**Tethered underwater inspection vehicle with gripper**

**Who and why**
- Dive contractors, harbour crews and rescue teams inspect tanks, hulls and intakes, and pick up small objects.
- A specialist maker sells it through dealers, who also repair it.

**Targets**
- Works to 305 m, sealed to IP68.
- Carried by one person: at most 8.5 kg with gripper and all ballast.
- Passes a 330 × 250 mm opening; at most 500 mm long with gripper, leads aside.
- 80 N of thrust ahead on 60 m of tether. Less is accepted on 305 m.
- Camera looks 70° up and 70° down, and the vehicle lights its own view.
- Gripper opens at least 45 mm, holds 1 kg, and keeps its grip if power fails.
- Floats neutral in fresh and sea water, with or without the gripper, and is trimmed by hand.
- Tether pull must not load the connectors.

**Must mate with**
- Our surface console: 75 V DC, 400 W at most, RS-485 and balanced video.
- Our eight-core tether, 12 mm across, with an 8-pin wet-mate plug. Its supply pair has 23 ohm a kilometre.
- Existing accessories, through a 9-pin wet-mate port.
- O-rings to AS568 at the housings' joints, so that dealers can buy them anywhere.

**Use and service**
- Salt water, sun on deck, knocks against steel and concrete.
- A dealer changes worn shaft seals with hand tools and leaves the electronics in place.

**Business**
- 300 a year.
- Works cost below €6,000.
- The maker's trade is turned and milled pressure housings. Moulding tools must pay back within 900 vehicles, so they are simple and single-cavity.
- Two fitters build everything, so units must be finished and checked on the bench.

The designer's answer:

**What 305 m does to each opening**

Sea pressure is 1025 × 9.81 × 305 = 3.07 MPa. It pushes a 4 mm propeller shaft inward with 39 N, an 8 mm gripper rod with 154 N and a 20.6 mm end plug with 1.02 kN. Dry volumes therefore stay small and round, and solid foam gives the lift. The other hard limits are 8.5 kg, the 330 × 250 mm opening and 400 W.

**Three propellers, three main housings**

| Choice | Taken | Alternative | Why it loses |
|---|---|---|---|
| Housings | Centre hull 101.6 mm, two side pods 57 mm | One hull for all motors | Two 119 mm ducts side by side and 40 mm motors need a bore of 159 mm. With 5 mm walls and 45 mm of skid and feet, 36 mm of the 250 is left for the float |
| Propellers | Two ahead, one vertical | Two more for sideways thrust | About 1 kg a pod, estimated: 7.3 kg becomes 9.3 |
| Shaft seal | Oil-filled push-in cartridge | Magnetic coupling | Magnets and a pressure cup on three shafts work against the cost aim |
| Grip drive | Screw and rod | Gearmotor straight on the cranks | The cranks need 3.9 N m together; the motor gives 0.2 |
| Float | Moulded shell, foam-filled | Cut and coated foam | Hand work on every vehicle |

The vertical propeller stands over the hull and draws through a 68 mm duct in the float. The float's arches rest on the side pods, so one thumb screw holds it without swivelling.

**Keeping the hull thin**

The 6061 hull tube is thinnest, 2.55 mm, in a relieved length near the stern. If all 203 mm were that thin, the short-tube formula 2.42E(t/D)^2.5 / [0.93(L/D − 0.45√(t/D))] gives collapse at about 9.3 MPa, three times the sea. The three top ports need more metal, so the middle is bored 2 mm off centre, which leaves 4.5 mm under their seats. Stress there is estimated at 150 MPa and needs a pressure test. The acrylic domes, radius 50 and wall 6, carry 3.07 × 50 / 12 = 13 MPa.

**What each drive needs and gets**

- **Ahead:** each motor gives 0.42 N m at 2,700 rpm, or 119 W. With 65% reaching the water through a 100 mm disc, thrust is (2 × 1000 × 0.00785 × 77²)^⅓ = 45 N. One 624 bearing takes this and the sea's 39 N; a second, beside the seals, takes side load. At the 0.6 N m peak, the shaft's 3.2 mm clip groove sees 16 × 600 / (π × 3.2³) = 93 MPa. The notch effect comes on top, so fatigue life has to be worked out.
- **Vertical:** 45 W on a 65 mm propeller gives about 18 N by the same sum.
- **Tilt:** about 60 g at 20 mm needs 0.012 N m; the servo is rated at 0.1 and drives through equal gears.
- **Focus:** 0.03 N m through 30 and 44 teeth gives 0.044 N m at the lens. Its thread drag is to be measured.
- **Grip:** 0.2 N m on an M5 screw pulls 306 to 384 N, for friction of 0.2 to 0.15. Each crank has an 11 mm arm and a 42 mm link, so the jaws press with at least 306 / 2 × 11 / 42 = 40 N, less friction at pins and seal. The thread's 3° lead cannot run back. Parallel links keep the fingers' faces parallel.

A wrist would need another motor and a rotary seal. The cost aim rules it out; the pilot turns the vehicle instead.

**Trim by counting bars**

Fresh and sea water differ by about 6.5 litres × 25 g = 163 g of lift. A 7.14 mm square steel bar, 46 long, weighs 16 g under water, so the change takes ten bars. Two hinged trays hold 24 each, one to a slot. A sprung nose latch opens each tray without tools.

**Materials and processes at 300 a year**

| Pieces | Material | Process | What it asks of the shape |
|---|---|---|---|
| Hull, side tubes, cones, mounts | 6061-T6 | Turned, some milled | Round seats; flats only at joints |
| Retaining rings | 6061-T6 | Laser-cut | Flat, all holes parallel |
| Domes | Acrylic | Moulded; seats turned | Gate where it can be turned off |
| Nozzles, propellers | PA6-GF30 | Moulded | Ribs behind the nozzle struts, turned away later |
| Ballast pods | ASA | Moulded, drilled | Draft; tops fit either side |
| Float | HDPE, foam | Rotomoulded, filled | Rounded rims, 2.5 mm wall |
| Skid plate, gripper clamp | Acetal | Routed, milled | Plain plate shapes |
| Camera base and cradle | PA12 | Powder-printed | Many seats in one piece, no tool |
| Jaws, gripper head | 6061-T6 | Milled | Open slots, through holes |
| Drive nut, thrust plate | Phosphor bronze | Turned | Plain rings |
| Shafts, rods | 316 | Turned or cut | Short threads and flats |

One tool serves both pod tops, another both trays and a third both latches. That and turned housings without casting tools serve the cost aim.

Motors, servos, camera, pressure sensor, bearings, seals, connectors and fasteners are bought.

**Power and wires**

The motor bridges hold the vehicle's draw to 5 A, since 5.4 A would take 405 W from the console. At 5 A, 60 m of tether drops 0.023 × 60 × 5 = 6.9 V. The 68.1 V left is above the 60 V that the motors need for full output. The 340 W that arrive feed both propellers ahead and the lights, which take at most 370 − 45 = 325 W, but not the vertical propeller at full output as well. Deeper dives add heavier cable at the console's end, yet only about 50 V arrive on 305 m.

The tether's lead and the accessory port share one rubber block moulded over a steel stem. Resin in the stem stops a cut lead from flooding the hull. A steel wire takes the tether's pull: one leg runs to the skid, the other loops round the rubber block. Motor and lamp wires cross into the pods through sealed spacers and lie in loops, so they are plugged outside the tubes. There are no hoses.

**Bench units, then one line of assembly**

1. Bolt the side tubes to the hull; fit the ports and vertical drive.
2. Slide in each motor on its mount, screw on the cone, then fit lamp and light dome.
3. Slide the board stack in from the stern and the camera unit from the bow; close with domes, rings and rods.
4. Fit skid, filled pods, nozzles, seal cartridges and propellers.
5. Clamp on the gripper, plug it in and fit the float.

For new seals, nut, propeller and collet come off, and the cartridge, which is glued together, is swapped whole. This opens the dry housing, so it is a job for a dry bench.

**Check against the brief**

| Target | Verdict |
|---|---|
| 305 m, IP68 | To be tested; port seats first |
| 8.5 kg | Met by estimate: 6.6 kg trimmed with gripper, about 7.3 with all 48 bars |
| 330 × 250 mm opening | Met: 289 × 222.8 |
| 500 mm long | Met: 443 at the jaws' longest reach |
| 80 N ahead on 60 m | To be tested at the 5 A limit; 90 N calculated, with the vertical propeller at rest |
| Camera ±70° | Tilts ±80°: met upward, and downward without the gripper. With it, missed: steeply down, the gripper stands in the middle of the view, and at 70° the lens points at its nose. Its mounting must move aside, unless you can accept a view past it; that question is open |
| Own light | To be tested |
| Jaws open 45 mm | Met: 52 |
| Holds 1 kg | To be tested: 2 × 40 N × 0.2 friction = 16 N against 9.8 |
| Grip without power | Met: the screw locks, as its 3° lead is below the 8.5° friction angle at 0.15 |
| Neutral in both waters | To be tested: about 4 and 14 bars with gripper, 20 and 30 without |
| Tether pull | Missed: the wire bypasses the plugs, but one leg loads the block that holds the accessory port. That leg must end high on the stern's retaining ring, since a pull on the skid alone, 60 mm below the propellers' axis, would tip the nose down with 90 N × 0.06 m = 5.4 N m. The accessory plug passes 0.5 mm above the ring's top, so the anchorage has to be worked out beside it without turning the nose; how far the pull still tips the vehicle has to be tested |
| Console, tether, accessories | Not yet shown: 75 V × the 5 A limit = 375 W, which leaves 6% for the limit's own error, still to be worked out. RS-485, balanced video and both plugs are in the model; their pin order must be compared with yours |
| AS568 O-rings | Met at the hull, pods, ports and gripper. The gripper's two joints take size 017, squeezed 21% and stretched 4% in a 20.6 mm bore; a 21 mm bore would stretch it 6%. Its rod takes size 009 in a groove 1.35 mm deep, squeezed 24%; at 1.4 mm the ring would lie loose. The rod's drag is to be measured |
| Seal change | Met: hand tools, boards stay in |
| Salt, sun, knocks | To be tested |
| Units finished on the bench | Built there: drives, lamps, boards, camera and gripper. Their bench checks must still be laid down |
| €6,000, tools paid back | Not costed; shared tools and no wrist serve both. Parts, labour and tools over 900 vehicles must be priced before release |

**Trade-offs I accept**

- Thrust on 305 m of tether falls to about two thirds.
- A kilogram in the jaws, 226 mm ahead of the hull's middle, pulls the nose down with 2.2 N m. How far it dips is still to be calculated. Heavy finds are to be hauled up by the tether, which must wait for the wire's new anchorage.
- At full depth the sea takes 154 N of the opening force, which leaves about 150 N on the rod.
- The lamp boards are plain FR4, not metal-cored. At about 2 W an LED and an estimated 10 K/W, each runs some 20 K above its mount.

The model that follows does not yet contain the wire's new anchorage. That holds up its release, because it answers a demand of your brief. The blocked view downward holds it up too.

design.py (build123d, millimetres) builds the pieces and their assembly, and ends with product, the parts list, where each made piece names the folder of its shop programs. Its other words: bodies: what moves as one, the first standing still; joins: how the copies of a body hold; joints: a tree, each at 0 in the pose drawn; stops: copies that meet at the end of a range; loops: pins that close a linkage; couples: gears, screws, belts and cables; springs: their two ends; cables: drawn only; order: each copy with the way it comes from, and how far; show: about six seconds of the product at work; yearly: how many are made in a year; spec: the ratings, loads, sizes and flows of such a product; drives: what moves each axis; tools: tool points with their payload; balances: it walks, flies, swims or balances; harnesses: wires and cables with their ends, holds and runs, cut to length. Part 1 of 4:

FILE: design.py
import math
from functools import cache

from build123d import *


# Tethered inspection submersible with a parallel-jaw gripper, for 305 m of depth.
# x runs aft from the tips of the light domes, y to starboard; heights are from the hull's axis unless a list says otherwise.

# ---- General
AXIS_HEIGHT = 93.5  # hull and side shafts above the soles
FOOT_PROUD = 1.5
AXIS_Z = AXIS_HEIGHT + FOOT_PROUD
SLIP = 0.1  # play of a spigot in its bore
LEAD_IN = 0.5
PIN_PLAY = 0.3  # of what swings on a spring pin
CORD, GROOVE_W, GROOVE_DEPTH = 2.62, 3.6, 2.1  # AS568 100 series O-rings
THIN_CORD, THIN_GROOVE_W, THIN_GROOVE_DEPTH = 1.78, 2.5, 1.4  # AS568 0 series O-rings
UNC6, UNC8, UNC_QUARTER, UNF_QUARTER, UNEF_PORT = (3.5, 0.794), (4.2, 0.794), (6.35, 1.27), (6.35, 0.907), (15.88, 1.058)  # #6-32, #8-32, 1/4-20, 1/4-28, 5/8-24

# ---- Float (heights above the soles; corners are x, y or z, radius)
FLOAT_WALL, FLOAT_DRAFT = 2.5, 3
FLOAT_BASE_Z, FLOAT_TOP_Z = 105, 230
SPINE_PLAN = [(56, 30, 40), (160, 75, 180), (260, 61, 400), (361, 39, 36)]
SPINE_SIDE = [(40, 100, 0), (40, 166, 0), (126, 223.4, 130), (370, 210.5, 0), (370, 100, 0)]
SPINE_EDGE, WING_EDGE, RIM_EDGE, GRIP_EDGE, WING_BLEND = 17, 12, 4, 3, 7
WING_PLAN = [(40, 133.5, 0), (207, 133.5, 110), (304, 34, 0)]
WING_ROOT_Y, WING_SWEEP = 25, (0.28, 1, -0.45)
WING_SIDE = [(71, 90, 0), (73, 176, 32), (133, 205.5, 110), (262, 196, 60), (310, 160, 0), (310, 90, 0)]
FLOAT_BELLY = [(30, 152, 0), (81, 131, 12), (96, 113, 10), (222, 113, 25), (287, 169, 25), (390, 177, 0)]
SADDLE_PLAN, SADDLE_Z = [(200, 42, 8), (277, 38, 12)], (139, 172)
HULL_ARCH_R, POD_ARCH_R, ARCH_SHOULDER = 54.5, 28.7, (38, 132)  # the arches sit on the side tubes, so that the float cannot swivel
CANOPY_PLAN = [(90, 20, 30), (105, 96, 12), (128, 120, 20), (190, 120, 70), (215, 97, 12), (215, 20, 0)]
CANOPY_ROOF = [(24, 164, 30), (130, 122, 0), (130, 90, 0)]
TUNNEL_PLAN, TUNNEL_ROOF_Z = [(160, 20, 8), (325, 30, 16)], 174.7  # the roof clamps the splitter
DUCT_D, DUCT_WAIST_Z = 68, 180
TROUGH_PLAN, TROUGH_Z, TROUGH_FALL, TROUGH_FLARE = [(112, 33, 30), (345, 25, 22)], 215.5, 1.2, 50
SCREW_SEAT_PLAN, SCREW_SEAT_Z = [(160, 16, 6), (204, 11.5, 10)], 193
GRIP_PLAN, GRIP_FLOOR_Z = [(175, 76, 7), (175, 93, 7), (227, 90, 8), (260, 64, 3)], 162  # the slot's tail is blunt, so that its wall fills
COVER_X, COVER_D, COVER_T, COVER_POCKET_D, COVER_DEPTH = (239.5, 311), 51, 1.5, 44, 8
COVER_THREAD, INSERT_HOLE, INSERT_L = (8, 1.25), 9, 12.7
FILL_Z, FILL_D, FILL_CAP_D, FILL_PLUG_L = 189, 14, 24, 5
FOAM_DENSITY = 0.32  # g/cm3

# ---- Main hull
HULL_X, HULL_L, HULL_D = 74.5, 203, 101.6
HULL_BORE, CHAMBER_D, CHAMBER_END_X = 93, 96.5, 264  # the chamber saves weight
BELT_BORE, BELT_DROP, BELT_X = 92, 2, (92, 210)  # bored off centre, for 4.5 of wall under the ports' seats: 150 MPa at 305 m
HULL_ENDS = [(HULL_X, -1), (HULL_X + HULL_L, 1)]  # end face, outward way
RING_FLANGE, RING_INNER, RING_OUTER, RING_BORE = 3.5, 10, 7.5, 78  # spigots and bore
RING_HOLES = [(s * 41.7 * math.sin(math.radians(30)), t * 41.7 * math.cos(math.radians(30))) for t in (-1, 1) for s in (-1, 1)]
RING_KEY, PRY_NOTCH, DOME_GROOVE_DEPTH = (8, 2.2), (10, 3, 1.5), 2.2
DOME_R, DOME_WALL, DOME_SINK, DOME_FLANGE_D, DOME_FLANGE_T, DOME_SEAT = 50, 6, 2, 103, 5, 8
DOME_BORE = 2 * (DOME_R - DOME_WALL)
RETAINER_D, RETAINER_BORE, RETAINER_T, RETAINER_EAR = 105, 99.4, 5, 11
RETAINER_OUT = RING_FLANGE + DOME_FLANGE_T + RETAINER_T  # from the tube's end to the ring's outer face
RODS = [(-46, 29), (46, -29)]
ROD_L, ROD_THREAD_L, ROD_IN_NUT = 243, 14, 4.5
BUSH_FLANGE, ROD_BUSH_D, SKID_BUSH_D, JAM_NUT_T = 0.8, 5.5, 4.8, 2.4
SENSOR_X, VERTICAL_X, TERMINATION_X = 106, 144.5, 192
PORT_SEAT_Z, SADDLE_FACE, PORT_NUT_Z, ADAPTER_SEAT_Z = 48.5, 42, 38.5, 40.5
PORT_Z = PORT_SEAT_Z + GROOVE_DEPTH
PORT_HOLE, VERTICAL_HOLE, PORT_NUT_T, PORT_SHANK = 16.3, 22.2, 5, 18
PORT_SPACER, VERTICAL_SPACER = (26, 22), (36, 28.8)
PORT_SADDLE_X, PORT_SADDLE_W, ADAPTER_FLATS, STEM_FLATS = (93, 205), 28, 24, 14
SPACER_X, SPACER_L, SPACER_W, SPACER_BOLTS, WIRE_HOLE = 115, 46.5, 23, 23.5, 9
HULL_FLAT, TUBE_FLAT, SPACER_SEAL_R = 49.2, 26, 8

# ---- Side pods
POD_Y, POD_D, TAIL_ARC_R = 85, 57, 600
LIGHT_L, LIGHT_D, LIGHT_WALL, COLLAR_D, COLLAR_X = 57, 56.6, 4, 61, (60.5, 80, 82.8)
TUBE_X, TUBE_L, TUBE_NECK, TUBE_BORES, TUBE_STEP = 65, 118, 18, (44, 41), 33  # bores
TUBE_CHAMBERS = [(46.5, 9, 31), (47, 43, 57), (47, 67, 76), (51.5, 76, 96)]  # they leave 2.5 of wall or more under the spacer's seat
TUBE_BELT, TUBE_BELT_SHIFT = (46.5, 20, 76), 3  # bored off centre, away from the spacer's bolts, which lightens the bow for the gripper
CONE_CHAMBERS = [(49, 24, 38), (46.5, 44, 56)]
DOME_THREAD, DOME_SEAL_D, CONE_THREAD, CONE_SEAL_D = (54, 1.5), 54.6, (48, 1.5), 50.2
LAMP_FLANGE_D, LAMP_FLANGE_T, LAMP_SKIRT, LAMP_WINDOW = 52, 3, 46, 20
DOME_LEDGE_BORE = 41.5  # the dome thickens toward its seat, which bears 10 MPa at 305 m
LAMP_X = TUBE_X - THIN_GROOVE_DEPTH - LAMP_FLANGE_T
LED_BOARD_D, LED_BOARD_T, LAMP_PAD_T, LED_COUNT, LED_CIRCLE_R, LAMP_SCREW_R = 41, 1, 0.25, 6, 13, 17
REFLECTOR_D, REFLECTOR_T, CUP_D, CUP_MOUTH, REFLECTOR_GAP = 40.5, 6, 6, 12, 0.5
CONE_X, HUB_X, NOZZLE_NUT_X, CARTRIDGE_X, NOZZLE_X = 165, 254, 287, 313, (327, 373.6)
CONE_BORE, CONE_PASSAGE, HUB_SEAT_D, STEM_THREAD, STEM_END_D = 43.5, 11, 36, (22, 1), 18
NOZZLE_OUTSIDE = [(0, 58.2), (5.5, 59.5), (22, 57.4), (46.6, 52.6)]  # from the inlet, radius
NOZZLE_INSIDE = [(0, 55.8), (22, 53.3), (46.6, 50.8)]
STRUT_D, STRUT_ROOT, STRUT_TIP = 4.4, (16, 11), (56, 77)  # radius, distance from the hub's front

# ---- Drive trains
MOTOR_D, MOTOR_L, VERTICAL_MOTOR_L, MOTOR_PILOT, MOTOR_SCREW_R, MOTOR_SHAFT, MOTOR_SHAFT_L = 40, 60, 26, 14, 16, 5, 14
MOUNT_X, MOUNT_CUP, MOUNT_WEB, MOUNT_THREAD = TUBE_X + TUBE_L, 22, 3, (20, 1)
MOTOR_X, VERTICAL_MOTOR_Z = MOUNT_X + MOUNT_CUP, 7
COUPLING_GAP, COUPLING_D, COUPLING_L, COUPLING_SOCKET, SET_SCREWS = 4, 12, 27, 11, (5.5, 17.5)
SHAFT_D, SHAFT_FIT, FLAT_DEPTH = 4, 0.02, 0.5
SHAFT_BEARING = (4, 13, 5)  # 624
BEARING_X = MOTOR_X + COUPLING_GAP + COUPLING_L
BEARING_PRESS, VERTICAL_BEARING_Z, MOUNT_DOGS = 0.01, 39.5, (8, 3)
SHAFT_START = COUPLING_GAP + COUPLING_SOCKET  # from the motor's face
CLIP_GROOVE_D, CLIP_T = 3.2, 0.6

# ---- Seal cartridges and propellers
CARTRIDGE_D, CARTRIDGE_L, CARTRIDGE_SEAT, CARTRIDGE_SPIGOT = 19, 12, 15.5, 8
TAIL_BEARING_X = CARTRIDGE_X - CARTRIDGE_SPIGOT - 0.5 - SHAFT_BEARING[2]
CORE_ENDS, CORE_WAIST, CORE_FOOT, CORE_BORE = (10, 15), 6.5, -6, 4.2
OIL_ROOM_D, OIL_ROOM_L, OIL_STEPS, FEED_HOLE = 13.5, 7, (1, 2), (1.5, 4)
SEAL_CORD, SEAL_GLAND = 2, (7.7, 2.5)  # X-rings, squeezed 7%
WASHER_D, WASHER_SINK, WASHER_T = 8, 1, 1.5
COLLET_HEAD, COLLET_HEAD_D, COLLET_L, COLLET_CONE, COLLET_GRIP = 4, 9.5, 34, (8.6, 9), 22  # all but the head
HUB_INSERT_D, HUB_INSERT_STEP, HUB_INSERT_BORE, PROP_NUT_DEPTH = (10, 8.4), 11, 6.5, 8.6  # the nut has 2.6 of draw
COLLET_GAP = CARTRIDGE_L + 1 + COLLET_HEAD
PROP_D, VERTICAL_PROP_D, PROP_PITCH, VERTICAL_PROP_PITCH, PROP_HUB_D, PROP_HUB, BLADE_Z = 100, 65, 70, 50, 13, (1.5, 28), 18
BLADE = [(0, -3.4, 3.4, 4.2), (0.15, -7.5, 6, 3.5), (0.35, -13.5, 9.5, 2.6), (0.6, -17.5, 14.5, 1.9), (0.8, -17.5, 20, 1.6), (1, -13, 27, 1.4)]  # share of the span, both edges, thickness square to the chord
BLADE_ANGLES, ROOT_BLEND = (60, 180, 300), 1.5
VERTICAL_HEX, CARTRIDGE_Z, VERTICAL_THREAD, VERTICAL_SHANK, ADAPTER_D = 31.75, 57, (22, 1), 16, 26
SHIELD_D, SHIELD_WALL, SHIELD_L = 42, 1, 20
SHAFT_L = CARTRIDGE_X + COLLET_GAP + COLLET_GRIP - MOTOR_X - SHAFT_START
VERTICAL_SHAFT_L = CARTRIDGE_Z + COLLET_GAP + COLLET_GRIP - VERTICAL_MOTOR_Z - SHAFT_START

# ---- Termination and splitter
BLOCK_W, BLOCK_Z, BLOCK_DECK_Z, WHIP_X, WHIP_Z, WHIP_D = 24, (53, 80), 67.5, 228, 73.5, 10
SOCKET_X, SOCKET_Z, SOCKET = 262, 60, (20, 19, 9.5)
POST_D, POST_TOP_Z, BOOT_D, BOOT_L = 9.5, 99, 12.2, 10
SKIRT_W, SKIRT_END_X, SKIRT_Z, BLOCK_STEP = 30, 266, 53.5, (26.5, 60)
STEM_CORE_D, STEM_BORE, STEM_ROOF, STEM_GROOVE, STEM_WINDOW, STEM_FLAT_L = 14, 10, 3, (11.5, 3, 2.5), (22, 8), 12
JACKET_X, CORES_D, TRUNK_D, CORE_BENDS, FAN_L = 214, 4.6, 6, (13, 9), 16  # the wires inside the block
PLUG_L, PLUG_TAIL, PLUG_SEAM, PLUG_COLLAR, LEAD_D, TETHER_D = 72, 14, 36, (12, 6), 7, 12
SPLITTER_T, SPLITTER_X = 1.2, (107, 205)
SPLITTER_SECTION = [(13.5, 63.5, 6), (31, 46, 20), (125, 17.8, 0)]
FAIRING_D, FAIRING_FLARE = 24, 20  # the cone round the vertical cartridge
BLISTER_D, BLISTER_R, BLISTER_LEAN, BLISTER_FLARE = 18, 64, 27, 40  # one on each flank, at the front edge
SPLITTER_PLAN = [(107, 96, 0), (205, 96, 0), (205, 78.5, 0), (178, 38, 30), (182, 18, 6.5), (205, 18, 0)]

# ---- Skid and ballast (heights above the soles)
SKID_Z, SKID_T, SKID_CHANNEL = 34, 9.5, (28, 2)
SKID_SCREW_Y, SKID_SCREW_Z = 8, SKID_Z + SKID_T / 2
BALLAST_Y, BALLAST_W, BALLAST_H, BALLAST_X, BALLAST_WALL, BALLAST_DRAFT = 60.3, 16, 54, (23, 328), 3.8, 0.6
SKID_HALF = BALLAST_Y - BALLAST_W / 2 + 0.1
SKID_PLAN = [(66, 25, 0), (76, 25, 6), (97, SKID_HALF, 5), (250, SKID_HALF, 5), (268, 25, 6), (286, 25, 0)]
CLAMP_X, STRAIN_X = 87, 256
SKID_PAIRS_X, SKID_ROW_X = (CLAMP_X, 114, 122, 208, 216, 235, STRAIN_X), [113 + 19 * k for k in range(7)]
BAY_X, BAY_PITCH, BARS_IN_BAY, BAR, BAR_PITCH, BAR_L = 178, 88.5, 8, 7.14, 9.1, 46
BAYS = [BAY_X + k * BAY_PITCH for k in (-1, 0, 1)]
BARS_X = [x + (k - (BARS_IN_BAY - 1) / 2) * BAR_PITCH for x in BAYS for k in range(BARS_IN_BAY)]
BAR_SLOT, SWING_ROOM, SWING_ROOM_W = 7.9, (5, 1.5), 8.6  # a slot for each bar; room ahead of and behind a bay as it swings into the top
POD_SCREWS_X, BARB = (131.25, 221.25), 0.35
FEET_X, FOOT_D, FOOT_STEM, DRAIN_D, DRAIN_OFFSET, END_DRAINS_X = (129.5, 223), 10, 3, 4, 9.5, (47.5, 303.5)
DRAINS_X = [*END_DRAINS_X, *[x + s * DRAIN_OFFSET for x in FEET_X for s in (-1, 1)]]
POD_COUNTERBORE, TRAY_GROOVE = (9, 2.6), (3.4, 0.9)
VENTS_X = [*BAYS, *END_DRAINS_X]
SPLIT_Z = BALLAST_H / 2
HINGE_X, HINGE_PIN, HINGE_GAP, HINGE_SLOT = 319.5, 5, 10, 4.8
LATCH_X, LATCH_PIVOT, LATCH_PIN, LATCH_ROOM, LEDGE_T, LATCH_TOP = 41, (37, 14), 3, 9, 9, 48
PAST_CENTRE, LATCH_PLAY, TAB_END_X, TAB_H, TAB_T = 1.5, 0.3, 47, 20, 1.4
TRAY_SWING, LATCH_SWING = 60, 30
HEEL_OFFSET, HEEL_L, LEDGE_W, LATCH_RIB, LATCH_BEARING = 7.2, 10, 6, 1.6, 3.1
SPRING_X, SPRING_Z, SPRING_D, SPRING_WIRE, SPRING_COILS, SPRING_FREE = (36, 50.5), 8, 5.5, 0.8, 9, 18.5  # 15 N shut, 27 N open
SUPPORT_T, SUPPORT_SECTION = 6, [(45, 35.5), (SKID_HALF - 0.1, 35.5), (SKID_HALF - 0.1, 54.2, 2.2), (66, 54.2, 3), (76, 68), (61, 79), (52, 70, 3), (45, 52, 10)]
SUPPORT_PLAY = 0.8  # of the support's unmachined sheet in the skid's notch

# ---- Camera
TILT_X, TILT_RANGE, FOCUS_RANGE = 64, 80, 60
CAMERA_W, CAMERA_L, CAMERA_FACE, CAMERA_SCREWS, LENS_THREAD, LENS_D = 26, 14, 4, [(-10, -10), (10, -10)], (12, 0.5), 14
CRADLE_T, CRADLE_HALF, CHEEK_T, ARM_Y, ARM_T, TILT_PIN = 3.5, 20, 6, 26.3, 4, 5
TILT_PIN_SEAT, TILT_BEARING = 4.95, 5.1
TILT_MODULE, TILT_TEETH, TILT_GEAR_T, TILT_HUB, GEAR_SCREW_R = 1, 36, 4, 2, 6.6
FOCUS_MODULE, LENS_TEETH, PINION_TEETH, FOCUS_GEAR_U, BACKLASH = 0.5, 44, 30, 15, 0.1
TILT_SERVO_X, TILT_SERVO_Y = TILT_X + TILT_MODULE * TILT_TEETH, 12
FOCUS_SERVO_Z = FOCUS_MODULE * (LENS_TEETH + PINION_TEETH) / 2
TILT_SERVO = dict(body=(-6, 17), width=12, height=(-16, 6), tab=2, holes=(-8.5, 19.5), spline=(5, 14))
FOCUS_SERVO = dict(body=(-4.5, 15.5), width=8.4, height=(-13, 5), tab=1, holes=(-7, 18), spline=(4, 11))
FOCUS_STOP_R, FOCUS_PEG_R, FOCUS_PIN, FOCUS_PEG, LENS_GEAR_T = 8.9, 9.6, 1.5, 3, 3
PILOT_D, PILOT_DEPTH = 1.7, 5.5  # for 2.2 thread-forming screws
BASE_X, BASE_T, SHELF_Z = HULL_X + RING_INNER, 3, -29.5
INTERFACE_AT, INTERFACE_SIZE, INTERFACE_HOLES = (105, -7, -27), (30, 38), [(-11.5, -15.5), (11.5, 15.5)]

# ---- Boards
BOARD_T, POWER_X, POWER_L, POWER_END_R, STACK_W, POWER_Z = 1.6, 142, 168, 14, 54, -24
STACK_HOLES_X, STACK_HOLE_Y, STANDOFF_L, COMPASS_STANDOFF_L = (147, 188, 258), 23, 25, 10
PROCESSOR_X, PROCESSOR_L, COMPASS_X, COMPASS_L = 183, 80, 253, 24
PROCESSOR_Z = POWER_Z + BOARD_T + STANDOFF_L
COMPASS_Z = PROCESSOR_Z + BOARD_T + COMPASS_STANDOFF_L
SINK_END_X, SINK_DECK_T, SINK_KEEL_W, SINK_WALL_T, PAD_T = HULL_X + HULL_L - RING_INNER, 4.2, 8, 5, 0.8
TAIL_SCREW, SINK_TAIL_W, SINK_TAIL_T, SINK_TAIL_Z = (300, 17), 24, 3.5, POWER_Z - 3  # the tail carries the power board's headers, clear of their leads
KEEL_PAD_L, KEEL_PAD_T = 66, 2  # squeezed to 1.6 on the floor of the hull's belt: 1.5 K/W

# ---- Gripper
GRIPPER_Z = 16.5 - AXIS_HEIGHT
BARREL_D, BARREL_X, NOSE_X, CAP_X, CAP_L, GLAND_D, GLAND_L = 24, (46, 201.3), 38, 202, 16, 14, 18  # the cap seats on the motor's sleeve, short of the tube
POTTING_STEPS = [(10, 16), (8.5, 22)]  # across, depth
BARREL_SEAL_D, BARREL_THREAD, BARREL_BORES, PLUG_END_L = 20.6, (20, 1), (13.5, 19), 14
NOSE_SPIGOT, NOSE_GROOVE_D, HEAD_SCREW_X = (15, 11), 12.6, 32
HEAD_PLAN, HEAD_T, HEAD_SLOT_X = [(-2.5, 12, 2), (9, 25.5, 4.5), (27, 12, 4.5), (NOSE_X, 12, 0)], 20, 19
HEAD_PANEL, HEAD_PANEL_DEPTH = [(6, 6.5, 2.2), (26, 6.5, 2.2)], 1.5
CRANK_PIVOT, LINK_OFFSET, LINK_L, LINK_W, LINK_T, LINK_PLAY = (4, 11), (7, 7.5), 42, 6.4, 10, 0.2
JAW_ANGLE, JAW_MID_ANGLE = 20, 13.5  # links to the axis: as drawn, and in mid travel
PIN_D, PIN_PRESS, PIN_RUN = 3, 2.98, 3.05
FINGER_PLAN, FINGER_T, FINGER_WALL, FINGER_TIP_PIN = [(-31, -8, 1), (2, -8, 2), (12.5, 5, 3), (9, 13.5, 3), (-31, -4.5, 1)], 18, 3.5, (-16, -1.5)
SERRATION_PITCH, SERRATION_DEPTH, SERRATION_ANGLE, SERRATIONS = 2.5, 0.6, 120, (10, 7)
PUSH_ROD_D, PUSH_ROD_L, PUSH_ROD_TIP, TONGUE, ROD_SEAL_AT, STUD_L = 8, 64, 4, (3, 16), 46, 7
ROD_PIN_X = CRANK_PIVOT[0] - CRANK_PIVOT[1] * math.tan(math.radians(JAW_ANGLE - JAW_MID_ANGLE))
PUSH_ROD_X = ROD_PIN_X - PUSH_ROD_TIP
LEAD_THREAD, DRIVE_NUT, LEAD_SCREW_X = (5, 0.8), (12, 24), 75.5
THRUST_X, THRUST_PLATE, THRUST_BEARING, THRUST_RACE_T = 103, (16, 3), (6, 12, 4.5), 1.4  # an F6-12M on each side of the plate: 1.6 kN static against 450 N
THRUST_FACES = [(THRUST_X, -1), (THRUST_X + THRUST_PLATE[1], 1)]  # face, outward way
JOURNAL_X = [x + s * THRUST_BEARING[2] for x, s in THRUST_FACES]
BUFFER, BUFFER_ROOM_D = (7.7, 12, 4), 13.5  # it stops the opening stroke within 0.8, so that the screw does not jam
GEARMOTOR_X, GEARMOTOR_D, GEARMOTOR_L, GEARMOTOR_PILOT, GEARMOTOR_SCREW_R, GEARMOTOR_SHAFT, LEAD_SET_SCREW = 128, 16, 54, 6, 5, 3, 43.5
SLEEVE_X, SLEEVE_POCKET, SLEEVE_WEB = THRUST_X + 0.1, 14.5, 2  # it clamps the thrust plate
SLEEVE_L = CAP_X - PLUG_END_L - SLEEVE_X
GRIP_TRAVEL = (-2.7, 4.7)  # 52 mm open to shut
CLAMP_L, CLAMP_W, CLAMP_CAP_H, CLAMP_GAP, CLAMP_SCREW_Y, CLAMP_FLOOR, CLAMP_LUG, CLAMP_CORNER, CLAMP_KEEL = 24, 37, 14.5, 0.4, 14.7, 2.5, 6, 4, 11
CLAMP_BASE_H = SKID_Z - AXIS_HEIGHT - GRIPPER_Z


# ======== Features

ON_BASE = (Align.CENTER, Align.CENTER, Align.MIN)
AFT, FORE, STARBOARD, PORT, UP, DOWN = (1, 0, 0), (-1, 0, 0), (0, 1, 0), (0, -1, 0), (0, 0, 1), (0, 0, -1)
SIDES = (-1, 1)  # port, starboard


def boss(d, z0, z1, at=((0, 0),), mode=Mode.ADD):
    with Locations(*[(x, y, min(z0, z1)) for x, y in at]):
        Cylinder(d / 2, abs(z1 - z0), align=ON_BASE, mode=mode)


def bore(d, z0, z1, at=((0, 0),)):
    boss(d, z0, z1, at, Mode.SUBTRACT)


def taper(d0, d1, z0, z1, at=((0, 0),), mode=Mode.ADD):
    with Locations(*[(x, y, z0) for x, y in at]):
        Cone(d0 / 2, d1 / 2, z1 - z0, align=ON_BASE, mode=mode)


def block(xs, ys, zs, mode=Mode.ADD):
    with Locations((min(xs), min(ys), min(zs))):
        Box(*(abs(b - a) for a, b in (xs, ys, zs)), align=Align.MIN, mode=mode)


def notch(xs, ys, zs):
    block(xs, ys, zs, Mode.SUBTRACT)


def peg(d, start, way, length, mode=Mode.ADD):
    with Locations(Plane(start, z_dir=way)):
        Cylinder(d / 2, length, align=ON_BASE, mode=mode)


def drill(d, start, way, depth):
    peg(d, start, way, depth, Mode.SUBTRACT)


def groove(d0, d1, z, width):
    """A ring-shaped cut between two diameters, from z upward."""
    revolve(Plane.XZ * outline([(d0 / 2, z), (d1 / 2, z), (d1 / 2, z + width), (d0 / 2, z + width)]), Axis.Z, mode=Mode.SUBTRACT)


def hexagon(flats, z0, z1, mode=Mode.ADD):
    extrude(Plane.XY.offset(z0) * outline(polar(flats / math.sqrt(3), 6)), z1 - z0, dir=UP, mode=mode)


def rims(part, *circles):
    """The circular edges about Z that have these diameters and heights."""
    return [e for e in part.edges().filter_by(GeomType.CIRCLE) if any(abs(2 * e.radius - d) < 1e-3 and (e.arc_center - Vector(0, 0, z)).length < 1e-3 for d, z in circles)]


def polar(radius, count, start=0):
    return [(radius * math.cos(a), radius * math.sin(a)) for a in (math.radians(start + 360 * k / count) for k in range(count))]


def outline(corners):
    """A flat face through corners (u, v) or (u, v, radius)."""
    clockwise = sum(a[0] * b[1] - b[0] * a[1] for a, b in zip(corners, [*corners[1:], corners[0]])) < 0
    face = Face(Wire.make_polygon([c[:2] for c in corners[:: -1 if clockwise else 1]]))
    for u, v, radius in (c for c in corners if len(c) > 2 and c[2]):
        face = face.fillet_2d(radius, [face.vertices().sort_by_distance((u, v, 0))[0]])
    return face if face.normal_at().Z > 0 else -face


def both_sides(half):
    return outline([*half, *[(u, -v, r) for u, v, r in half[::-1]]])


def grown(face, by):
    if not by:
        return face
    face = Face(face.outer_wire().offset_2d(by))
    return face if face.normal_at().Z > 0 else -face


def drafted(face, z0, z1, angle):
    """A prism on face from z0 to z1 that narrows by angle on its way."""
    prism = Solid.extrude(Plane.XY.offset(z0) * face, (0, 0, z1 - z0))
    return prism.draft([f for f in prism.faces() if abs(f.normal_at().Z) < 0.5], Plane((0, 0, z0), z_dir=(0, 0, z1 - z0)), angle)


def across(face, half_width):
    """A side outline drawn out to both sides."""
    return Solid.extrude(Plane.XZ.offset(half_width) * face, (0, 2 * half_width, 0))


def lengthwise(face, x0, x1):
    """A cross-section drawn out from x0 to x1."""
    return Solid.extrude(Plane.YZ.offset(x0) * face, (x1 - x0, 0, 0))


def disc(d, u=0, v=0):
    return Pos(u, v) * Face(Wire.make_circle(d / 2))


def lying_on(part, solid):
    """The sharp edges of a part that lie on the surface of a solid."""
    flanks, skin = {}, solid.shell()
    for face in part.faces():
        for edge in face.edges():
            flanks.setdefault(edge, []).append(face)
    sharp = [e for e, f in flanks.items() if len(f) == 2 and f[0].normal_at(e @ 0.5).get_angle(f[1].normal_at(e @ 0.5)) > 8]
    return [e for e in sharp if skin.distance_to(e @ 0.5) < 1e-3]


# ======== Float

TROUGH = Plane(Pos(0, 0, TROUGH_Z) * Rot(0, TROUGH_FALL, 0))
FILL = Plane(Pos(SPINE_PLAN[-1][0] - (FILL_Z - FLOAT_BASE_Z) * math.tan(math.radians(FLOAT_DRAFT)), 0, FILL_Z) * Rot(0, 90 - FLOAT_DRAFT, 0))
INSERTS = [Location(TROUGH) * Pos(x, 0, -COVER_DEPTH) for x in COVER_X]


def under_float(rise):
    """In side view, all that lies below the float's belly line, raised by rise."""
    (x0, *_), (x1, *_) = FLOAT_BELLY[0], FLOAT_BELLY[-1]
    return grown(outline([*FLOAT_BELLY, (x1, 60), (x0, 60)]), rise)


def bottomed(tool, end, radius):
    """A mould's core with the edges of its lowest (0) or highest (-1) face rounded."""
    return tool.fillet(radius, tool.edges().group_by(Axis.Z)[end])


def float_arches(inset):
    """The cross-section that clears hull and side tubes."""
    y, z = ARCH_SHOULDER
    top = AXIS_HEIGHT + POD_ARCH_R
    arch = outline([(-POD_Y, 70), (POD_Y, 70), (POD_Y, top - 1), (y, z), (-y, z), (-POD_Y, top - 1)])
    return grown(arch.fuse(disc(2 * HULL_ARCH_R, 0, AXIS_HEIGHT), *[disc(2 * POD_ARCH_R, s * POD_Y, AXIS_HEIGHT) for s in SIDES]).clean().face(), inset)


def float_hollows(inset):
    """The canopy that lets the vertical wash out, the cable tunnel, and the lower half of the duct."""
    roof = outline([*CANOPY_ROOF, *[(-u, v, r) for u, v, r in CANOPY_ROOF[::-1]]])
    vault = lengthwise(grown(roof, inset), 60, 260)
    canopy = (drafted(grown(both_sides(CANOPY_PLAN), inset), FLOAT_BASE_Z, DUCT_WAIST_Z, 2) & vault).solid()
    canopy = canopy.fillet(RIM_EDGE + inset, lying_on(canopy, vault))
    tunnel = bottomed(drafted(grown(both_sides(TUNNEL_PLAN), inset), FLOAT_BASE_Z, TUNNEL_ROOF_Z + inset, 2), -1, RIM_EDGE + inset)
    duct = Solid.make_cone(DUCT_D / 2 + inset + 1.5, DUCT_D / 2 + inset, 40, Plane((VERTICAL_X, 0, DUCT_WAIST_Z - 40)))
    return [canopy, tunnel, duct]


def float_recesses(inset):
    """The trough along the top; the duct's mouth with the screw seat; the finger grips; the post's hole and the cover pockets."""
    floor = grown(both_sides(TROUGH_PLAN), inset * math.tan(math.radians(45 - TROUGH_FLARE / 2)))
    trough = TROUGH * drafted(floor, -inset, 14, -TROUGH_FLARE)
    mouth = drafted(disc(DUCT_D + 2 * inset, VERTICAL_X), DUCT_WAIST_Z, FLOAT_TOP_Z, -4)
    seat = bottomed(drafted(grown(both_sides(SCREW_SEAT_PLAN), inset), SCREW_SEAT_Z - inset, FLOAT_TOP_Z, -8), 0, 2 + inset)
    post = drafted(disc(POST_D + 0.5 + 2 * inset, TERMINATION_X), TUNNEL_ROOF_Z - 1, SCREW_SEAT_Z + 1, -1)
    pockets = [TROUGH * bottomed(drafted(disc(COVER_POCKET_D + 2 * inset, x), 1, -COVER_DEPTH - inset, 2.86), 0, 1 + inset) for x in COVER_X]
    pockets += [TROUGH * bottomed(drafted(disc(INSERT_HOLE - 0.2 + 2 * inset, x), 1 - COVER_DEPTH, -COVER_DEPTH - INSERT_L - 3.5 - inset, 2), 0, 1 + inset) for x in COVER_X]
    grip = bottomed(drafted(grown(outline(GRIP_PLAN), inset), GRIP_FLOOR_Z - inset, 192, -4), 0, 2 + inset)
    return trough, mouth.fuse(seat).solid(), [grip, grip.mirror(Plane.XZ)], [post, *pockets]


@cache
def float_body(inset=0.0):
    """The float as a solid; with inset, the room inside a wall of that thickness."""
    with BuildPart(mode=Mode.PRIVATE) as spine:
        add(drafted(grown(both_sides(SPINE_PLAN), -inset), FLOAT_BASE_Z, FLOAT_TOP_Z, FLOAT_DRAFT))
        roof = across(grown(outline(SPINE_SIDE), -inset), 90)
        add(roof, mode=Mode.INTERSECT)
        fillet(lying_on(spine, roof), SPINE_EDGE - inset)
    with BuildPart(mode=Mode.PRIVATE) as wing:
        add(Solid.extrude(Plane.XZ.offset(-WING_ROOT_Y) * grown(outline(WING_SIDE), -inset * 1.08), Vector(WING_SWEEP) * 120))
        plan = drafted(grown(both_sides(WING_PLAN), -inset), FLOAT_BASE_Z, FLOAT_TOP_Z, FLOAT_DRAFT)
        add(plan, mode=Mode.INTERSECT)
        fillet([e for e in lying_on(wing, plan) if e.center().Z > FLOAT_BASE_Z + 1 and e.center().Y > WING_ROOT_Y + 6], WING_EDGE - inset)
    with BuildPart(mode=Mode.PRIVATE) as body:
        add([spine.part, wing.part, wing.part.mirror(Plane.XZ)])
        fillet([e for e in lying_on(body, spine.part) if e.center().Z > FLOAT_BASE_Z + 0.5], WING_BLEND + inset)
        belly = across(under_float(inset), 170)
        add(belly, mode=Mode.SUBTRACT)
        fillet(lying_on(body, belly), RIM_EDGE - inset)
        saddle = bottomed(drafted(grown(both_sides(SADDLE_PLAN), -inset), SADDLE_Z[1], SADDLE_Z[0] + inset, FLOAT_DRAFT), 0, RIM_EDGE - inset)
        add(saddle)
        fillet(lying_on(body, saddle), 2 + inset)
        canopy, *hollows = float_hollows(inset)
        for hollow in (lengthwise(float_arches(inset), 30, 320), canopy, *hollows):
            add(hollow, mode=Mode.SUBTRACT)
    trough, mouth, grips, holes = float_recesses(inset)
    with BuildPart(mode=Mode.PRIVATE) as recessed:
        add(body.solids().sort_by(SortBy.VOLUME)[-1])
        fillet([e for e in lying_on(recessed, canopy) if abs(e.center().Y) > POD_Y], GRIP_EDGE - inset)
        add(trough, mode=Mode.SUBTRACT)
        on_spine = lying_on(recessed, spine.part)
        fillet([e for e in lying_on(recessed, trough) if e in on_spine], RIM_EDGE - inset)
        for recess, edge in [(mouth, RIM_EDGE - inset), *[(grip, GRIP_EDGE - 0.8 * inset) for grip in grips]]:  # the wall thickens in the grips' narrow rims
            add(recess, mode=Mode.SUBTRACT)
            fillet(lying_on(recessed, recess), edge)
        for hole in holes:
            add(hole, mode=Mode.SUBTRACT)
    return recessed.solid()


def make_float_shell():
    with BuildPart() as shell:
        add(float_body())
        add(float_body(FLOAT_WALL), mode=Mode.SUBTRACT)
        drill(FILL_D, FILL.origin + FILL.z_dir, -FILL.z_dir, 3 * FLOAT_WALL)  # the foam is poured here
        for at in INSERTS:
            drill(INSERT_HOLE, at.position, -TROUGH.z_dir, INSERT_L + 0.5)
    return shell.part


def plug_room():
    return Solid.make_cone(FILL_D / 2 + 0.3, FILL_D / 2 + 4.3, 30, FILL.offset(-FILL_PLUG_L - 0.2))


def make_float_core():
    with BuildPart() as core:
        add(float_body(FLOAT_WALL))
        add(plug_room(), mode=Mode.SUBTRACT)
    return core.part


STUD_END = 0.7 - COVER_DEPTH - INSERT_L


def make_float_cover():  # screwed by hand into an insert
    with BuildPart() as cover:
        boss(COVER_D, 0, COVER_T)
        boss(COVER_POCKET_D - 2, -2, 0)
        boss(COVER_THREAD[0], STUD_END, 0)
        chamfer(rims(cover, (COVER_D, COVER_T), (COVER_THREAD[0], STUD_END)), 0.8)
    return cover.part


def make_float_plug():  # spin-welded to the shell, which keeps the foam dry
    with BuildPart() as plug:
        boss(FILL_CAP_D, 0, COVER_T)
        boss(FILL_D, -FILL_PLUG_L, 0)
        chamfer(rims(plug, (FILL_D, -FILL_PLUG_L)), LEAD_IN)
    return plug.part


# ======== Main hull


def racetrack(length, width):
    return SlotOverall(length, width, mode=Mode.PRIVATE).face()


SPACER_SHAPE, SPACER_SEAT = racetrack(SPACER_L, SPACER_W), racetrack(SPACER_L + 0.2, SPACER_W + 0.2)
SEAL_TRACK = racetrack(SPACER_BOLTS + 2 * SPACER_SEAL_R, 2 * SPACER_SEAL_R)
TOP_PORTS = [(SENSOR_X, PORT_HOLE, PORT_SPACER[0]), (VERTICAL_X, VERTICAL_HOLE, VERTICAL_SPACER[0]), (TERMINATION_X, PORT_HOLE, PORT_SPACER[0])]


def make_main_tube():
    start, end = (x - HULL_X for x in BELT_X)
    with BuildPart() as tube:
        boss(HULL_D, 0, HULL_L)
        bore(HULL_BORE, 0, start)
        bore(BELT_BORE, start, end, [(0, -BELT_DROP)])
        bore(CHAMBER_D, end, CHAMBER_END_X - HULL_X)
        bore(HULL_BORE, end, HULL_L)
        chamfer(rims(tube, (HULL_BORE, 0), (HULL_BORE, HULL_L)), 1)
        chamfer(rims(tube, (HULL_D, 0), (HULL_D, HULL_L)), LEAD_IN)
        for x, hole, seat in TOP_PORTS:
            drill(seat + 0.4, (0, PORT_SEAT_Z, x - HULL_X), (0, 1, 0), 5)
            drill(hole, (0, 0, x - HULL_X), (0, 1, 0), HULL_D)
        for s in SIDES:
            extrude(Plane((s * HULL_FLAT, 0, SPACER_X - HULL_X), x_dir=UP, z_dir=(s, 0, 0)) * SPACER_SEAT, 5, mode=Mode.SUBTRACT)
            for offset, d in ((-SPACER_BOLTS / 2, 4.5), (0, WIRE_HOLE), (SPACER_BOLTS / 2, 4.5)):
                drill(d, (0, 0, SPACER_X - HULL_X + offset), (s, 0, 0), HULL_D)
    return tube.part


RING_GROOVES = [(HULL_BORE - 2 * GROOVE_DEPTH, -6.8), (DOME_BORE - 2 * DOME_GROOVE_DEPTH, RING_FLANGE + 2.2)]  # root, start; all O-rings go in with silicone grease


def pry_notch(side):
    width, reach, _ = PRY_NOTCH
    return outline([(s * width / 2, side * y, r) for s in SIDES for y, r in [(HULL_D / 2 + 8, 0), (HULL_D / 2 - reach, 2.2)][::-s]])


def make_hull_ring():
    top, half = RING_FLANGE + RING_OUTER, (RING_KEY[0] + SLIP) / 2
    with BuildPart() as ring:
        boss(HULL_D, 0, RING_FLANGE)
        boss(HULL_BORE - SLIP, -RING_INNER, 0)
        boss(DOME_BORE - SLIP, RING_FLANGE, top)
        bore(RING_BORE, -RING_INNER, top)
        chamfer(rims(ring, (HULL_BORE - SLIP, -RING_INNER), (DOME_BORE - SLIP, top), (HULL_D, 0), (RING_BORE, top)), LEAD_IN)
        for d, z in RING_GROOVES:
            groove(d, HULL_BORE, z, GROOVE_W)
        bore(3, -RING_INNER, -0.5, RING_HOLES)
        notch((-half, half), (0, HULL_D), (-RING_INNER, RING_KEY[1] - RING_INNER))  # the port saddle's tongue sets camera and compass level
        for s in SIDES:  # to lever the dome off
            extrude(Pos(0, 0, RING_FLANGE) * pry_notch(s), PRY_NOTCH[2], dir=DOWN, mode=Mode.SUBTRACT)
    return ring.part


def dome_moulding():
    with BuildPart() as dome:
        with Locations((0, 0, -DOME_SINK)):
            Sphere(DOME_R)
        taper(DOME_FLANGE_D, DOME_FLANGE_D - 0.2, 0, DOME_FLANGE_T)
        with Locations((0, 0, -DOME_SINK)):
            Sphere(DOME_R - DOME_WALL, mode=Mode.SUBTRACT)
        split(bisect_by=Plane.XY)
    return dome.part


def make_main_dome():
    with BuildPart() as dome:
        add(dome_moulding())
        bore(DOME_BORE, 0, DOME_SEAT)
        chamfer(rims(dome, (DOME_BORE, 0)), 1)
    return dome.part


SKID_SCREWS = [(s * SKID_SCREW_Y, SKID_SCREW_Z - AXIS_HEIGHT) for s in SIDES]


def make_retaining_ring():
    sole, half = SKID_Z - AXIS_HEIGHT, SKID_PLAN[0][1]
    foot = outline([(-half, sole, 3), (half, sole, 3), (half + 1, -46, 6), (38, -35), (-38, -35), (-half - 1, -46, 6)])
    reach = math.hypot(*RODS[0])
    ear = outline([(reach - 12, -19.8), (reach + RETAINER_EAR / math.sqrt(2), 0, RETAINER_EAR / 2), (reach - 12, 19.8)])
    with BuildPart() as ring:
        boss(RETAINER_D, 0, RETAINER_T)
        extrude([foot, *[Rot(0, 0, math.degrees(math.atan2(z, y))) * ear for y, z in RODS]], RETAINER_T)
        bore(RETAINER_BORE, 0, RETAINER_T)
        bore(ROD_BUSH_D, 0, RETAINER_T, RODS)
        bore(SKID_BUSH_D, 0, RETAINER_T, SKID_SCREWS)
    return ring.part


def make_hull_rod():
    with BuildPart() as rod:
        boss(UNC8[0], 0, ROD_L)
        chamfer(rod.edges().filter_by(GeomType.CIRCLE), LEAD_IN)
    return rod.part


def gland_spacer(outside, inside):
    """Holds a port's O-ring in, and sets its squeeze."""
    with BuildPart() as spacer:
        boss(outside, 0, GROOVE_DEPTH)
        bore(inside, 0, GROOVE_DEPTH)
    return spacer.part


def make_port_spacer():
    return gland_spacer(*PORT_SPACER)


def make_vertical_spacer():
    return gland_spacer(*VERTICAL_SPACER)


def port_saddle_plan():
    (x0, x1), wide, narrow = PORT_SADDLE_X, PORT_SADDLE_W / 2, RING_KEY[0] / 2
    front, rear = (x - s * (RING_INNER - RING_KEY[1] + 0.3) for x, s in HULL_ENDS)
    return both_sides([(front, narrow, LEAD_IN), (x0, narrow, 4.5), (x0, wide, 4), (x1, wide, 4), (x1, narrow, 4.5), (rear, narrow, LEAD_IN)])


def stem_hole():
    hole = (disc(PORT_HOLE) & both_sides([(s * PORT_HOLE, (STEM_FLATS + SLIP) / 2, 0) for s in SIDES])).face()
    return Pos(TERMINATION_X, 0) * hole.fillet_2d(2.2, hole.vertices())


def make_port_saddle():  # a flat seat for the nuts inside the round hull; it keys the motor's adapter, the stem and both hull rings
    with BuildPart() as saddle:
        extrude(Pos(0, 0, PORT_NUT_Z) * port_saddle_plan(), 10)
        add(lengthwise(disc(BELT_BORE, 0, -BELT_DROP), HULL_X, HULL_X + HULL_L), mode=Mode.INTERSECT)
        notch([VERTICAL_X + s * (ADAPTER_FLATS + SLIP) / 2 for s in SIDES], (-PORT_SADDLE_W, PORT_SADDLE_W), (0, ADAPTER_SEAT_Z))
        for x, hole, _ in TOP_PORTS[:2]:
            bore(hole, 0, HULL_D, [(x, 0)])
        extrude(stem_hole(), HULL_D, dir=UP, mode=Mode.SUBTRACT)
    return saddle.part


SPACER_HOLES = [(s * SPACER_BOLTS / 2, 0) for s in SIDES]
GROMMET_BORE, GROMMET_L, GROMMET_FLANGE, GROMMET_SEAT = 6.8, 21.5, (13.5, 1.2), (14, 1.5)


def make_side_saddle():  # the bolts clamp metal only, with 2 kN each, which keeps the joint shut up to 100 N across the nozzle
    with BuildPart() as saddle:
        extrude(SEAL_TRACK, HULL_BORE / 2 - SADDLE_FACE)
        add(lengthwise(disc(BELT_BORE, BELT_DROP, -SADDLE_FACE), -30, 30), mode=Mode.INTERSECT)
        bore(4.5, 0, 10, SPACER_HOLES)
        bore(WIRE_HOLE, 0, 10)
        bore(GROMMET_SEAT[0], 0, GROMMET_SEAT[1])
    return saddle.part


def make_side_grommet():  # lines the wires' way into the pod; its flange is captive under the bolts' washers, and takes none of their load
    d, thick = GROMMET_FLANGE
    with BuildPart() as grommet:
        boss(d, -thick, 0)
        boss(WIRE_HOLE - 0.4, 0, GROMMET_L)
        bore(GROMMET_BORE, -thick, GROMMET_L)
        fillet(rims(grommet, (GROMMET_BORE, -thick)), 1.5)
    return grommet.part


SPACER_T = POD_Y - TUBE_FLAT - HULL_FLAT
SPACER_GROOVE = (grown(SEAL_TRACK, GROOVE_W / 2) - grown(SEAL_TRACK, -GROOVE_W / 2)).face()


def make_side_spacer():
    with BuildPart() as spacer:
        extrude(SPACER_SHAPE, SPACER_T)
        for z in (0, SPACER_T - GROOVE_DEPTH):
            extrude(Pos(0, 0, z) * SPACER_GROOVE, GROOVE_DEPTH, dir=UP, mode=Mode.SUBTRACT)
        bore(4.5, 0, SPACER_T, SPACER_HOLES)
        bore(WIRE_HOLE, 0, SPACER_T)
    return spacer.part


# ======== Termination block and splitter

POST_TAP, STEM_BORE_TOP = 17, BLOCK_Z[1] - PORT_Z - STEM_ROOF
STEM_SLOT = Plane((0, 0, STEM_BORE_TOP - STEM_WINDOW[0] / 2 - 0.5), x_dir=UP, z_dir=AFT) * racetrack(*STEM_WINDOW)


def stem_room(mode, play=0.0):
    """The stem's bore, with the groove that holds the potting against the sea."""
    d, start, width = STEM_GROOVE
    boss(STEM_BORE - play, -PORT_SHANK, STEM_BORE_TOP, mode=mode)
    boss(d - play, start - PORT_SHANK, start + width - PORT_SHANK, mode=mode)


def make_termination_stem():
    flange, core, top = (z - PORT_Z for z in (*BLOCK_Z, POST_TOP_Z))
    with BuildPart() as stem:
        boss(UNEF_PORT[0], -PORT_SHANK, 0)
        boss(PORT_SPACER[0], 0, flange)
        boss(STEM_CORE_D, flange, core)
        boss(POST_D, core, top)
        chamfer(rims(stem, (UNEF_PORT[0], -PORT_SHANK), (POST_D, top)), LEAD_IN)
        stem_room(Mode.SUBTRACT)
        bore(UNC_QUARTER[0], top - POST_TAP, top)
        extrude(STEM_SLOT, STEM_CORE_D, dir=AFT, mode=Mode.SUBTRACT)  # the cores of the whip and of the accessory port enter here
        for s in SIDES:
            notch((-PORT_HOLE, PORT_HOLE), (s * STEM_FLATS / 2, s * PORT_HOLE), (-PORT_SHANK, STEM_FLAT_L - PORT_SHANK))
    return stem.part

@cache
def embedded_wires():
    """The room that whip, socket and their wires take up in rubber and resin."""
    (depth, width, height), whip, socket = SOCKET, WHIP_Z - PORT_Z, SOCKET_Z - PORT_Z
    jacket, back = JACKET_X - TERMINATION_X, SOCKET_X - TERMINATION_X - depth
    with BuildPart(mode=Mode.PRIVATE) as room:
        for z, end, bend in zip((whip, socket), (jacket, back), CORE_BENDS):
            way = [[(s * CORES_D / 2, 0), (s * CORES_D / 2, z - s * CORES_D / 2, bend - s * CORES_D / 2), (end, z - s * CORES_D / 2)][::s] for s in SIDES]
            add(across(outline(way[0] + way[1]), CORES_D / 2))
        boss(TRUNK_D, -PORT_SHANK, 0)
        peg(WHIP_D, (jacket, 0, whip), AFT, WHIP_X + BOOT_L - JACKET_X + 3)
        extrude(Pos(0, 0, socket) * both_sides([(back - FAN_L, CORES_D / 2, 0), (back - 4, width / 2 - 1, 0), (back, width / 2 - 1, 0)]), TRUNK_D / 2, both=True)
        block((back, back + depth + 3), (-width / 2, width / 2), (socket - height / 2, socket + height / 2))
    return room.part


def make_stem_potting():  # each core is bared and soldered solid inside it, so that a cut whip cannot flood the hull
    with BuildPart() as resin:
        stem_room(Mode.ADD, 0.04)
        add(embedded_wires(), mode=Mode.SUBTRACT)
    return resin.part


def under_block():
    """The hull, with the spacer of the stem's O-ring."""
    return lengthwise(disc(HULL_D, 0, -PORT_Z), -HULL_L, HULL_L).fuse(Solid.make_cylinder(PORT_SPACER[0] / 2 + 0.2, 5, Plane((0, 0, -5))))


def termination_outside():
    low, top, deck, whip, step = (z - PORT_Z for z in (SKIRT_Z, BLOCK_Z[1], BLOCK_DECK_Z, WHIP_Z, BLOCK_STEP[1]))
    with BuildPart(mode=Mode.PRIVATE) as turret:
        boss(BLOCK_W, low, top)
        boss(BLOCK_STEP[0], low, step)
        fillet(rims(turret, (BLOCK_W, top)), 2)
        fillet(rims(turret, (BLOCK_STEP[0], step)), 1)
    with BuildPart(mode=Mode.PRIVATE) as skirt:  # it straddles the hull
        extrude(Pos(0, 0, low) * both_sides([(-SKIRT_W / 2, SKIRT_W / 2, SKIRT_W / 2 - 0.5), (SKIRT_END_X - TERMINATION_X, SKIRT_W / 2, 6)]), 10, dir=DOWN)
        fillet(skirt.edges().group_by(Axis.Z)[-1], 1.2)
    with BuildPart() as body:
        block((0, SOCKET_X - TERMINATION_X), (-BLOCK_W / 2 + 0.5, BLOCK_W / 2 - 0.5), (low, deck))
        fillet(body.edges().filter_by(Axis.X).group_by(Axis.Z)[-1], 2)
        add(lengthwise(outline([(-6.6, low), (6.6, low), (6.6, top - 0.2, 6.3), (-6.6, top - 0.2, 6.3)]), 0, WHIP_X - TERMINATION_X))
        add(turret.part)
        peg(BOOT_D, (WHIP_X - TERMINATION_X, 0, whip), AFT, BOOT_L)
        add(skirt.part)
        add(under_block(), mode=Mode.SUBTRACT)
    return body.part


def make_termination_block():  # neoprene, vulcanised to the primed stem, the wired socket and the whip's neoprene jacket
    with BuildPart() as body:
        add(termination_outside())
        bore(PORT_SPACER[0], -PORT_SHANK, BLOCK_Z[0] - PORT_Z)
        bore(STEM_CORE_D, 0, POST_TOP_Z)
        add(embedded_wires(), mode=Mode.SUBTRACT)
    return body.part


def mound(d, top, flare, skin):
    """A flat-topped cone with a rounded rim, and a skin of that thickness on it."""
    crown = disc(d + 2 * skin * math.tan(math.radians(45 - flare / 2)))
    return bottomed(drafted(crown, top + skin, top - 12, -flare), -1, 3 + skin)


def splitter_form(skin=0.0):
    """The tool that the splitter is drawn over, with a skin of that thickness on it."""
    section = outline([*SPLITTER_SECTION, (125, 0, 0), (-125, 0, 0), *[(-y, z, r) for y, z, r in SPLITTER_SECTION[::-1]]])
    front, half = TERMINATION_X - BLOCK_W / 2 - 2.2, BLOCK_W / 2 + 3
    hood = drafted(grown(both_sides([(front, half, 8), (SPLITTER_X[1] + 16, half, 8)]), skin), 56, BLOCK_Z[1] + skin, 3)
    with BuildPart() as form:
        add(lengthwise(grown(section, skin), SPLITTER_X[0] - 25, SPLITTER_X[1] + 20))
        add(bottomed(hood, -1, 1.5 + skin))
        add(Pos(VERTICAL_X, 0) * mound(FAIRING_D, CARTRIDGE_Z + CARTRIDGE_L - SPLITTER_T, FAIRING_FLARE, skin))
        for s in SIDES:
            add(Pos(SENSOR_X, 0) * Rot(s * BLISTER_LEAN, 0, 0) * mound(BLISTER_D, BLISTER_R, BLISTER_FLARE, skin))
    return form.part


def make_splitter():
    with BuildPart() as splitter:
        add(splitter_form(SPLITTER_T))
        add(splitter_form(), mode=Mode.SUBTRACT)
        extrude(Pos(0, 0, 10) * both_sides(SPLITTER_PLAN), 100, mode=Mode.INTERSECT)
        bore(CARTRIDGE_D + 1, 0, 100, [(VERTICAL_X, 0)])
        bore(POST_D + 0.5, 0, 100, [(TERMINATION_X, 0)])
    return splitter.part


# ======== Lights

DOME_GROOVE_AT, CONE_GROOVE_AT, DOG_SLOT_AT = 12, CONE_X - TUBE_X + 2, TUBE_L - MOUNT_DOGS[1] - 0.2


def side_tube_turning():
    seam = CONE_X - TUBE_X - 0.2
    with BuildPart() as tube:
        boss(DOME_THREAD[0], 0, 7)
        boss(DOME_THREAD[0] - 2.4, 7, 10)
        boss(DOME_SEAL_D - SLIP, 10, TUBE_NECK)
        boss(POD_D, TUBE_NECK, seam)
        boss(CONE_SEAL_D - SLIP, seam, TUBE_L - 11)
        boss(CONE_THREAD[0] - 2.4, TUBE_L - 11, TUBE_L - 8)
        boss(CONE_THREAD[0], TUBE_L - 8, TUBE_L)
        bore(TUBE_BORES[0], 0, TUBE_STEP)
        bore(TUBE_BORES[1], TUBE_STEP, TUBE_L)
        chamfer(rims(tube, (DOME_THREAD[0], 0), (CONE_THREAD[0], TUBE_L)), 1)
        chamfer(rims(tube, (TUBE_BORES[0], 0), (TUBE_BORES[1], TUBE_STEP), (TUBE_BORES[1], TUBE_L)), LEAD_IN)
        for chamber in TUBE_CHAMBERS:
            bore(*chamber)
        groove(DOME_SEAL_D - 2 * GROOVE_DEPTH, POD_D, DOME_GROOVE_AT, GROOVE_W)
        groove(CONE_SEAL_D - 2 * GROOVE_DEPTH, POD_D, CONE_GROOVE_AT, GROOVE_W)
    return tube.part


def make_side_tube():
    with BuildPart() as tube:
        add(side_tube_turning())
        bore(*TUBE_BELT, [(-TUBE_BELT_SHIFT, 0)])
        extrude(Plane((TUBE_FLAT, 0, SPACER_X - TUBE_X), x_dir=UP, z_dir=AFT) * SPACER_SEAT, 5, mode=Mode.SUBTRACT)
        for offset, d in ((-SPACER_BOLTS / 2, 4), (0, WIRE_HOLE), (SPACER_BOLTS / 2, 4)):
            drill(d, (0, 0, SPACER_X - TUBE_X + offset), AFT, POD_D)
        notch([s * (MOUNT_DOGS[0] + SLIP) / 2 for s in SIDES], (-POD_D, POD_D), (DOG_SLOT_AT, TUBE_L))  # for the motor mount's dogs
    return tube.part


def light_dome_moulding():  # the collar's draft runs aft, so that parting and gate lie at the thick ledge
    rise, fall, end = COLLAR_X
    inner = DOME_LEDGE_BORE / 2
    with BuildPart() as dome:
        with BuildSketch(Plane.XZ):
            with Locations((0, LIGHT_L)):
                Ellipse(LIGHT_D / 2, LIGHT_L)
                Ellipse(inner, LIGHT_L - LIGHT_WALL, mode=Mode.SUBTRACT)
            Rectangle(COLLAR_D, LIGHT_L, align=Align.MIN, mode=Mode.INTERSECT)
            add(outline([(inner, LIGHT_L), (LIGHT_D / 2, LIGHT_L), (COLLAR_D / 2, rise), (COLLAR_D / 2 - 0.2, fall), (POD_D / 2 + 0.4, end), (25.9, end), (25.6, TUBE_X + 4), (23.5, LAMP_X + 0.5), (inner + 0.05, LAMP_X + 0.5)]))
        revolve(axis=Axis.Z)
    return dome.part


def make_light_dome():  # annealed after turning
    with BuildPart() as dome:
        add(light_dome_moulding())
        bore(LAMP_FLANGE_D + 0.5, LAMP_X, TUBE_X)
        fillet(rims(dome, (LAMP_FLANGE_D + 0.5, LAMP_X)), 0.45)
        bore(DOME_SEAL_D, LAMP_X + 1.4, TUBE_X)
        bore(DOME_THREAD[0], TUBE_X, TUBE_X + 8)
        bore(DOME_SEAL_D, TUBE_X + 8, COLLAR_X[2])
        chamfer(rims(dome, (DOME_SEAL_D, COLLAR_X[2])), 0.7)
    return dome.part


LEDS, LAMP_SCREWS = polar(LED_CIRCLE_R, LED_COUNT), polar(LAMP_SCREW_R, 2, 90)
LAMP_STEP_D = 47.35  # bore of O-ring 032, which keeps the lamp tight; the collar's O-ring is the seal


def make_light_mount():
    seat = LAMP_FLANGE_T + THIN_GROOVE_DEPTH
    with BuildPart() as mount:
        boss(LAMP_FLANGE_D, 0, LAMP_FLANGE_T)
        boss(LAMP_STEP_D, LAMP_FLANGE_T, seat)
        boss(TUBE_BORES[0] - SLIP, seat, 12)
        boss(TUBE_BORES[1] - 0.3, 12, LAMP_SKIRT)
        bore(TUBE_BORES[1] - 3, 5, LAMP_SKIRT)
        bore(LAMP_WINDOW, 0, 5)
        chamfer(rims(mount, (TUBE_BORES[0] - SLIP, 12), (TUBE_BORES[1] - 0.3, LAMP_SKIRT)), LEAD_IN)
        chamfer(rims(mount, (LAMP_FLANGE_D, 0)), 0.2)  # the dome bears on this rim at depth
        bore(2.5, 0, 5, LAMP_SCREWS)
        bolt = SPACER_X - SPACER_BOLTS / 2 - LAMP_X  # the tip of the tube's front bolt clocks the lamp in this notch
        drill(5, (10, 0, bolt), AFT, 20)
        notch((10, 30), (-2.5, 2.5), (bolt, LAMP_SKIRT))
    return mount.part


def make_led_board():
    with BuildPart() as board:
        boss(LED_BOARD_D, 0, LED_BOARD_T)
        bore(2.7, 0, LED_BOARD_T, LAMP_SCREWS)
    return board.part


def make_lamp_thermal_pad():  # insulating sheet of 3 W/mK, adhesive on both faces, between the LED board and its mount
    with BuildPart() as pad:
        with BuildSketch():
            Circle(LED_BOARD_D / 2)
            Circle(LAMP_WINDOW / 2, mode=Mode.SUBTRACT)
            with PolarLocations(LAMP_SCREW_R + 3, 2, 90):
                SlotCenterToCenter(6, 5, mode=Mode.SUBTRACT)
        extrude(amount=LAMP_PAD_T)
    return pad.part


CUP_DEPTH = (CUP_MOUTH - CUP_D) / 2 / math.tan(math.radians(30))


def make_reflector():
    with BuildPart() as reflector:
        boss(REFLECTOR_D, 0, REFLECTOR_T)
        bore(10, 0, REFLECTOR_T)
        chamfer(rims(reflector, (REFLECTOR_D, REFLECTOR_T)), LEAD_IN)
        bore(CUP_D, 0, REFLECTOR_T, LEDS)
        taper(CUP_D, CUP_MOUTH, REFLECTOR_T - CUP_DEPTH, REFLECTOR_T, LEDS, Mode.SUBTRACT)
        bore(2.9, 0, REFLECTOR_T, LAMP_SCREWS)
    return reflector.part
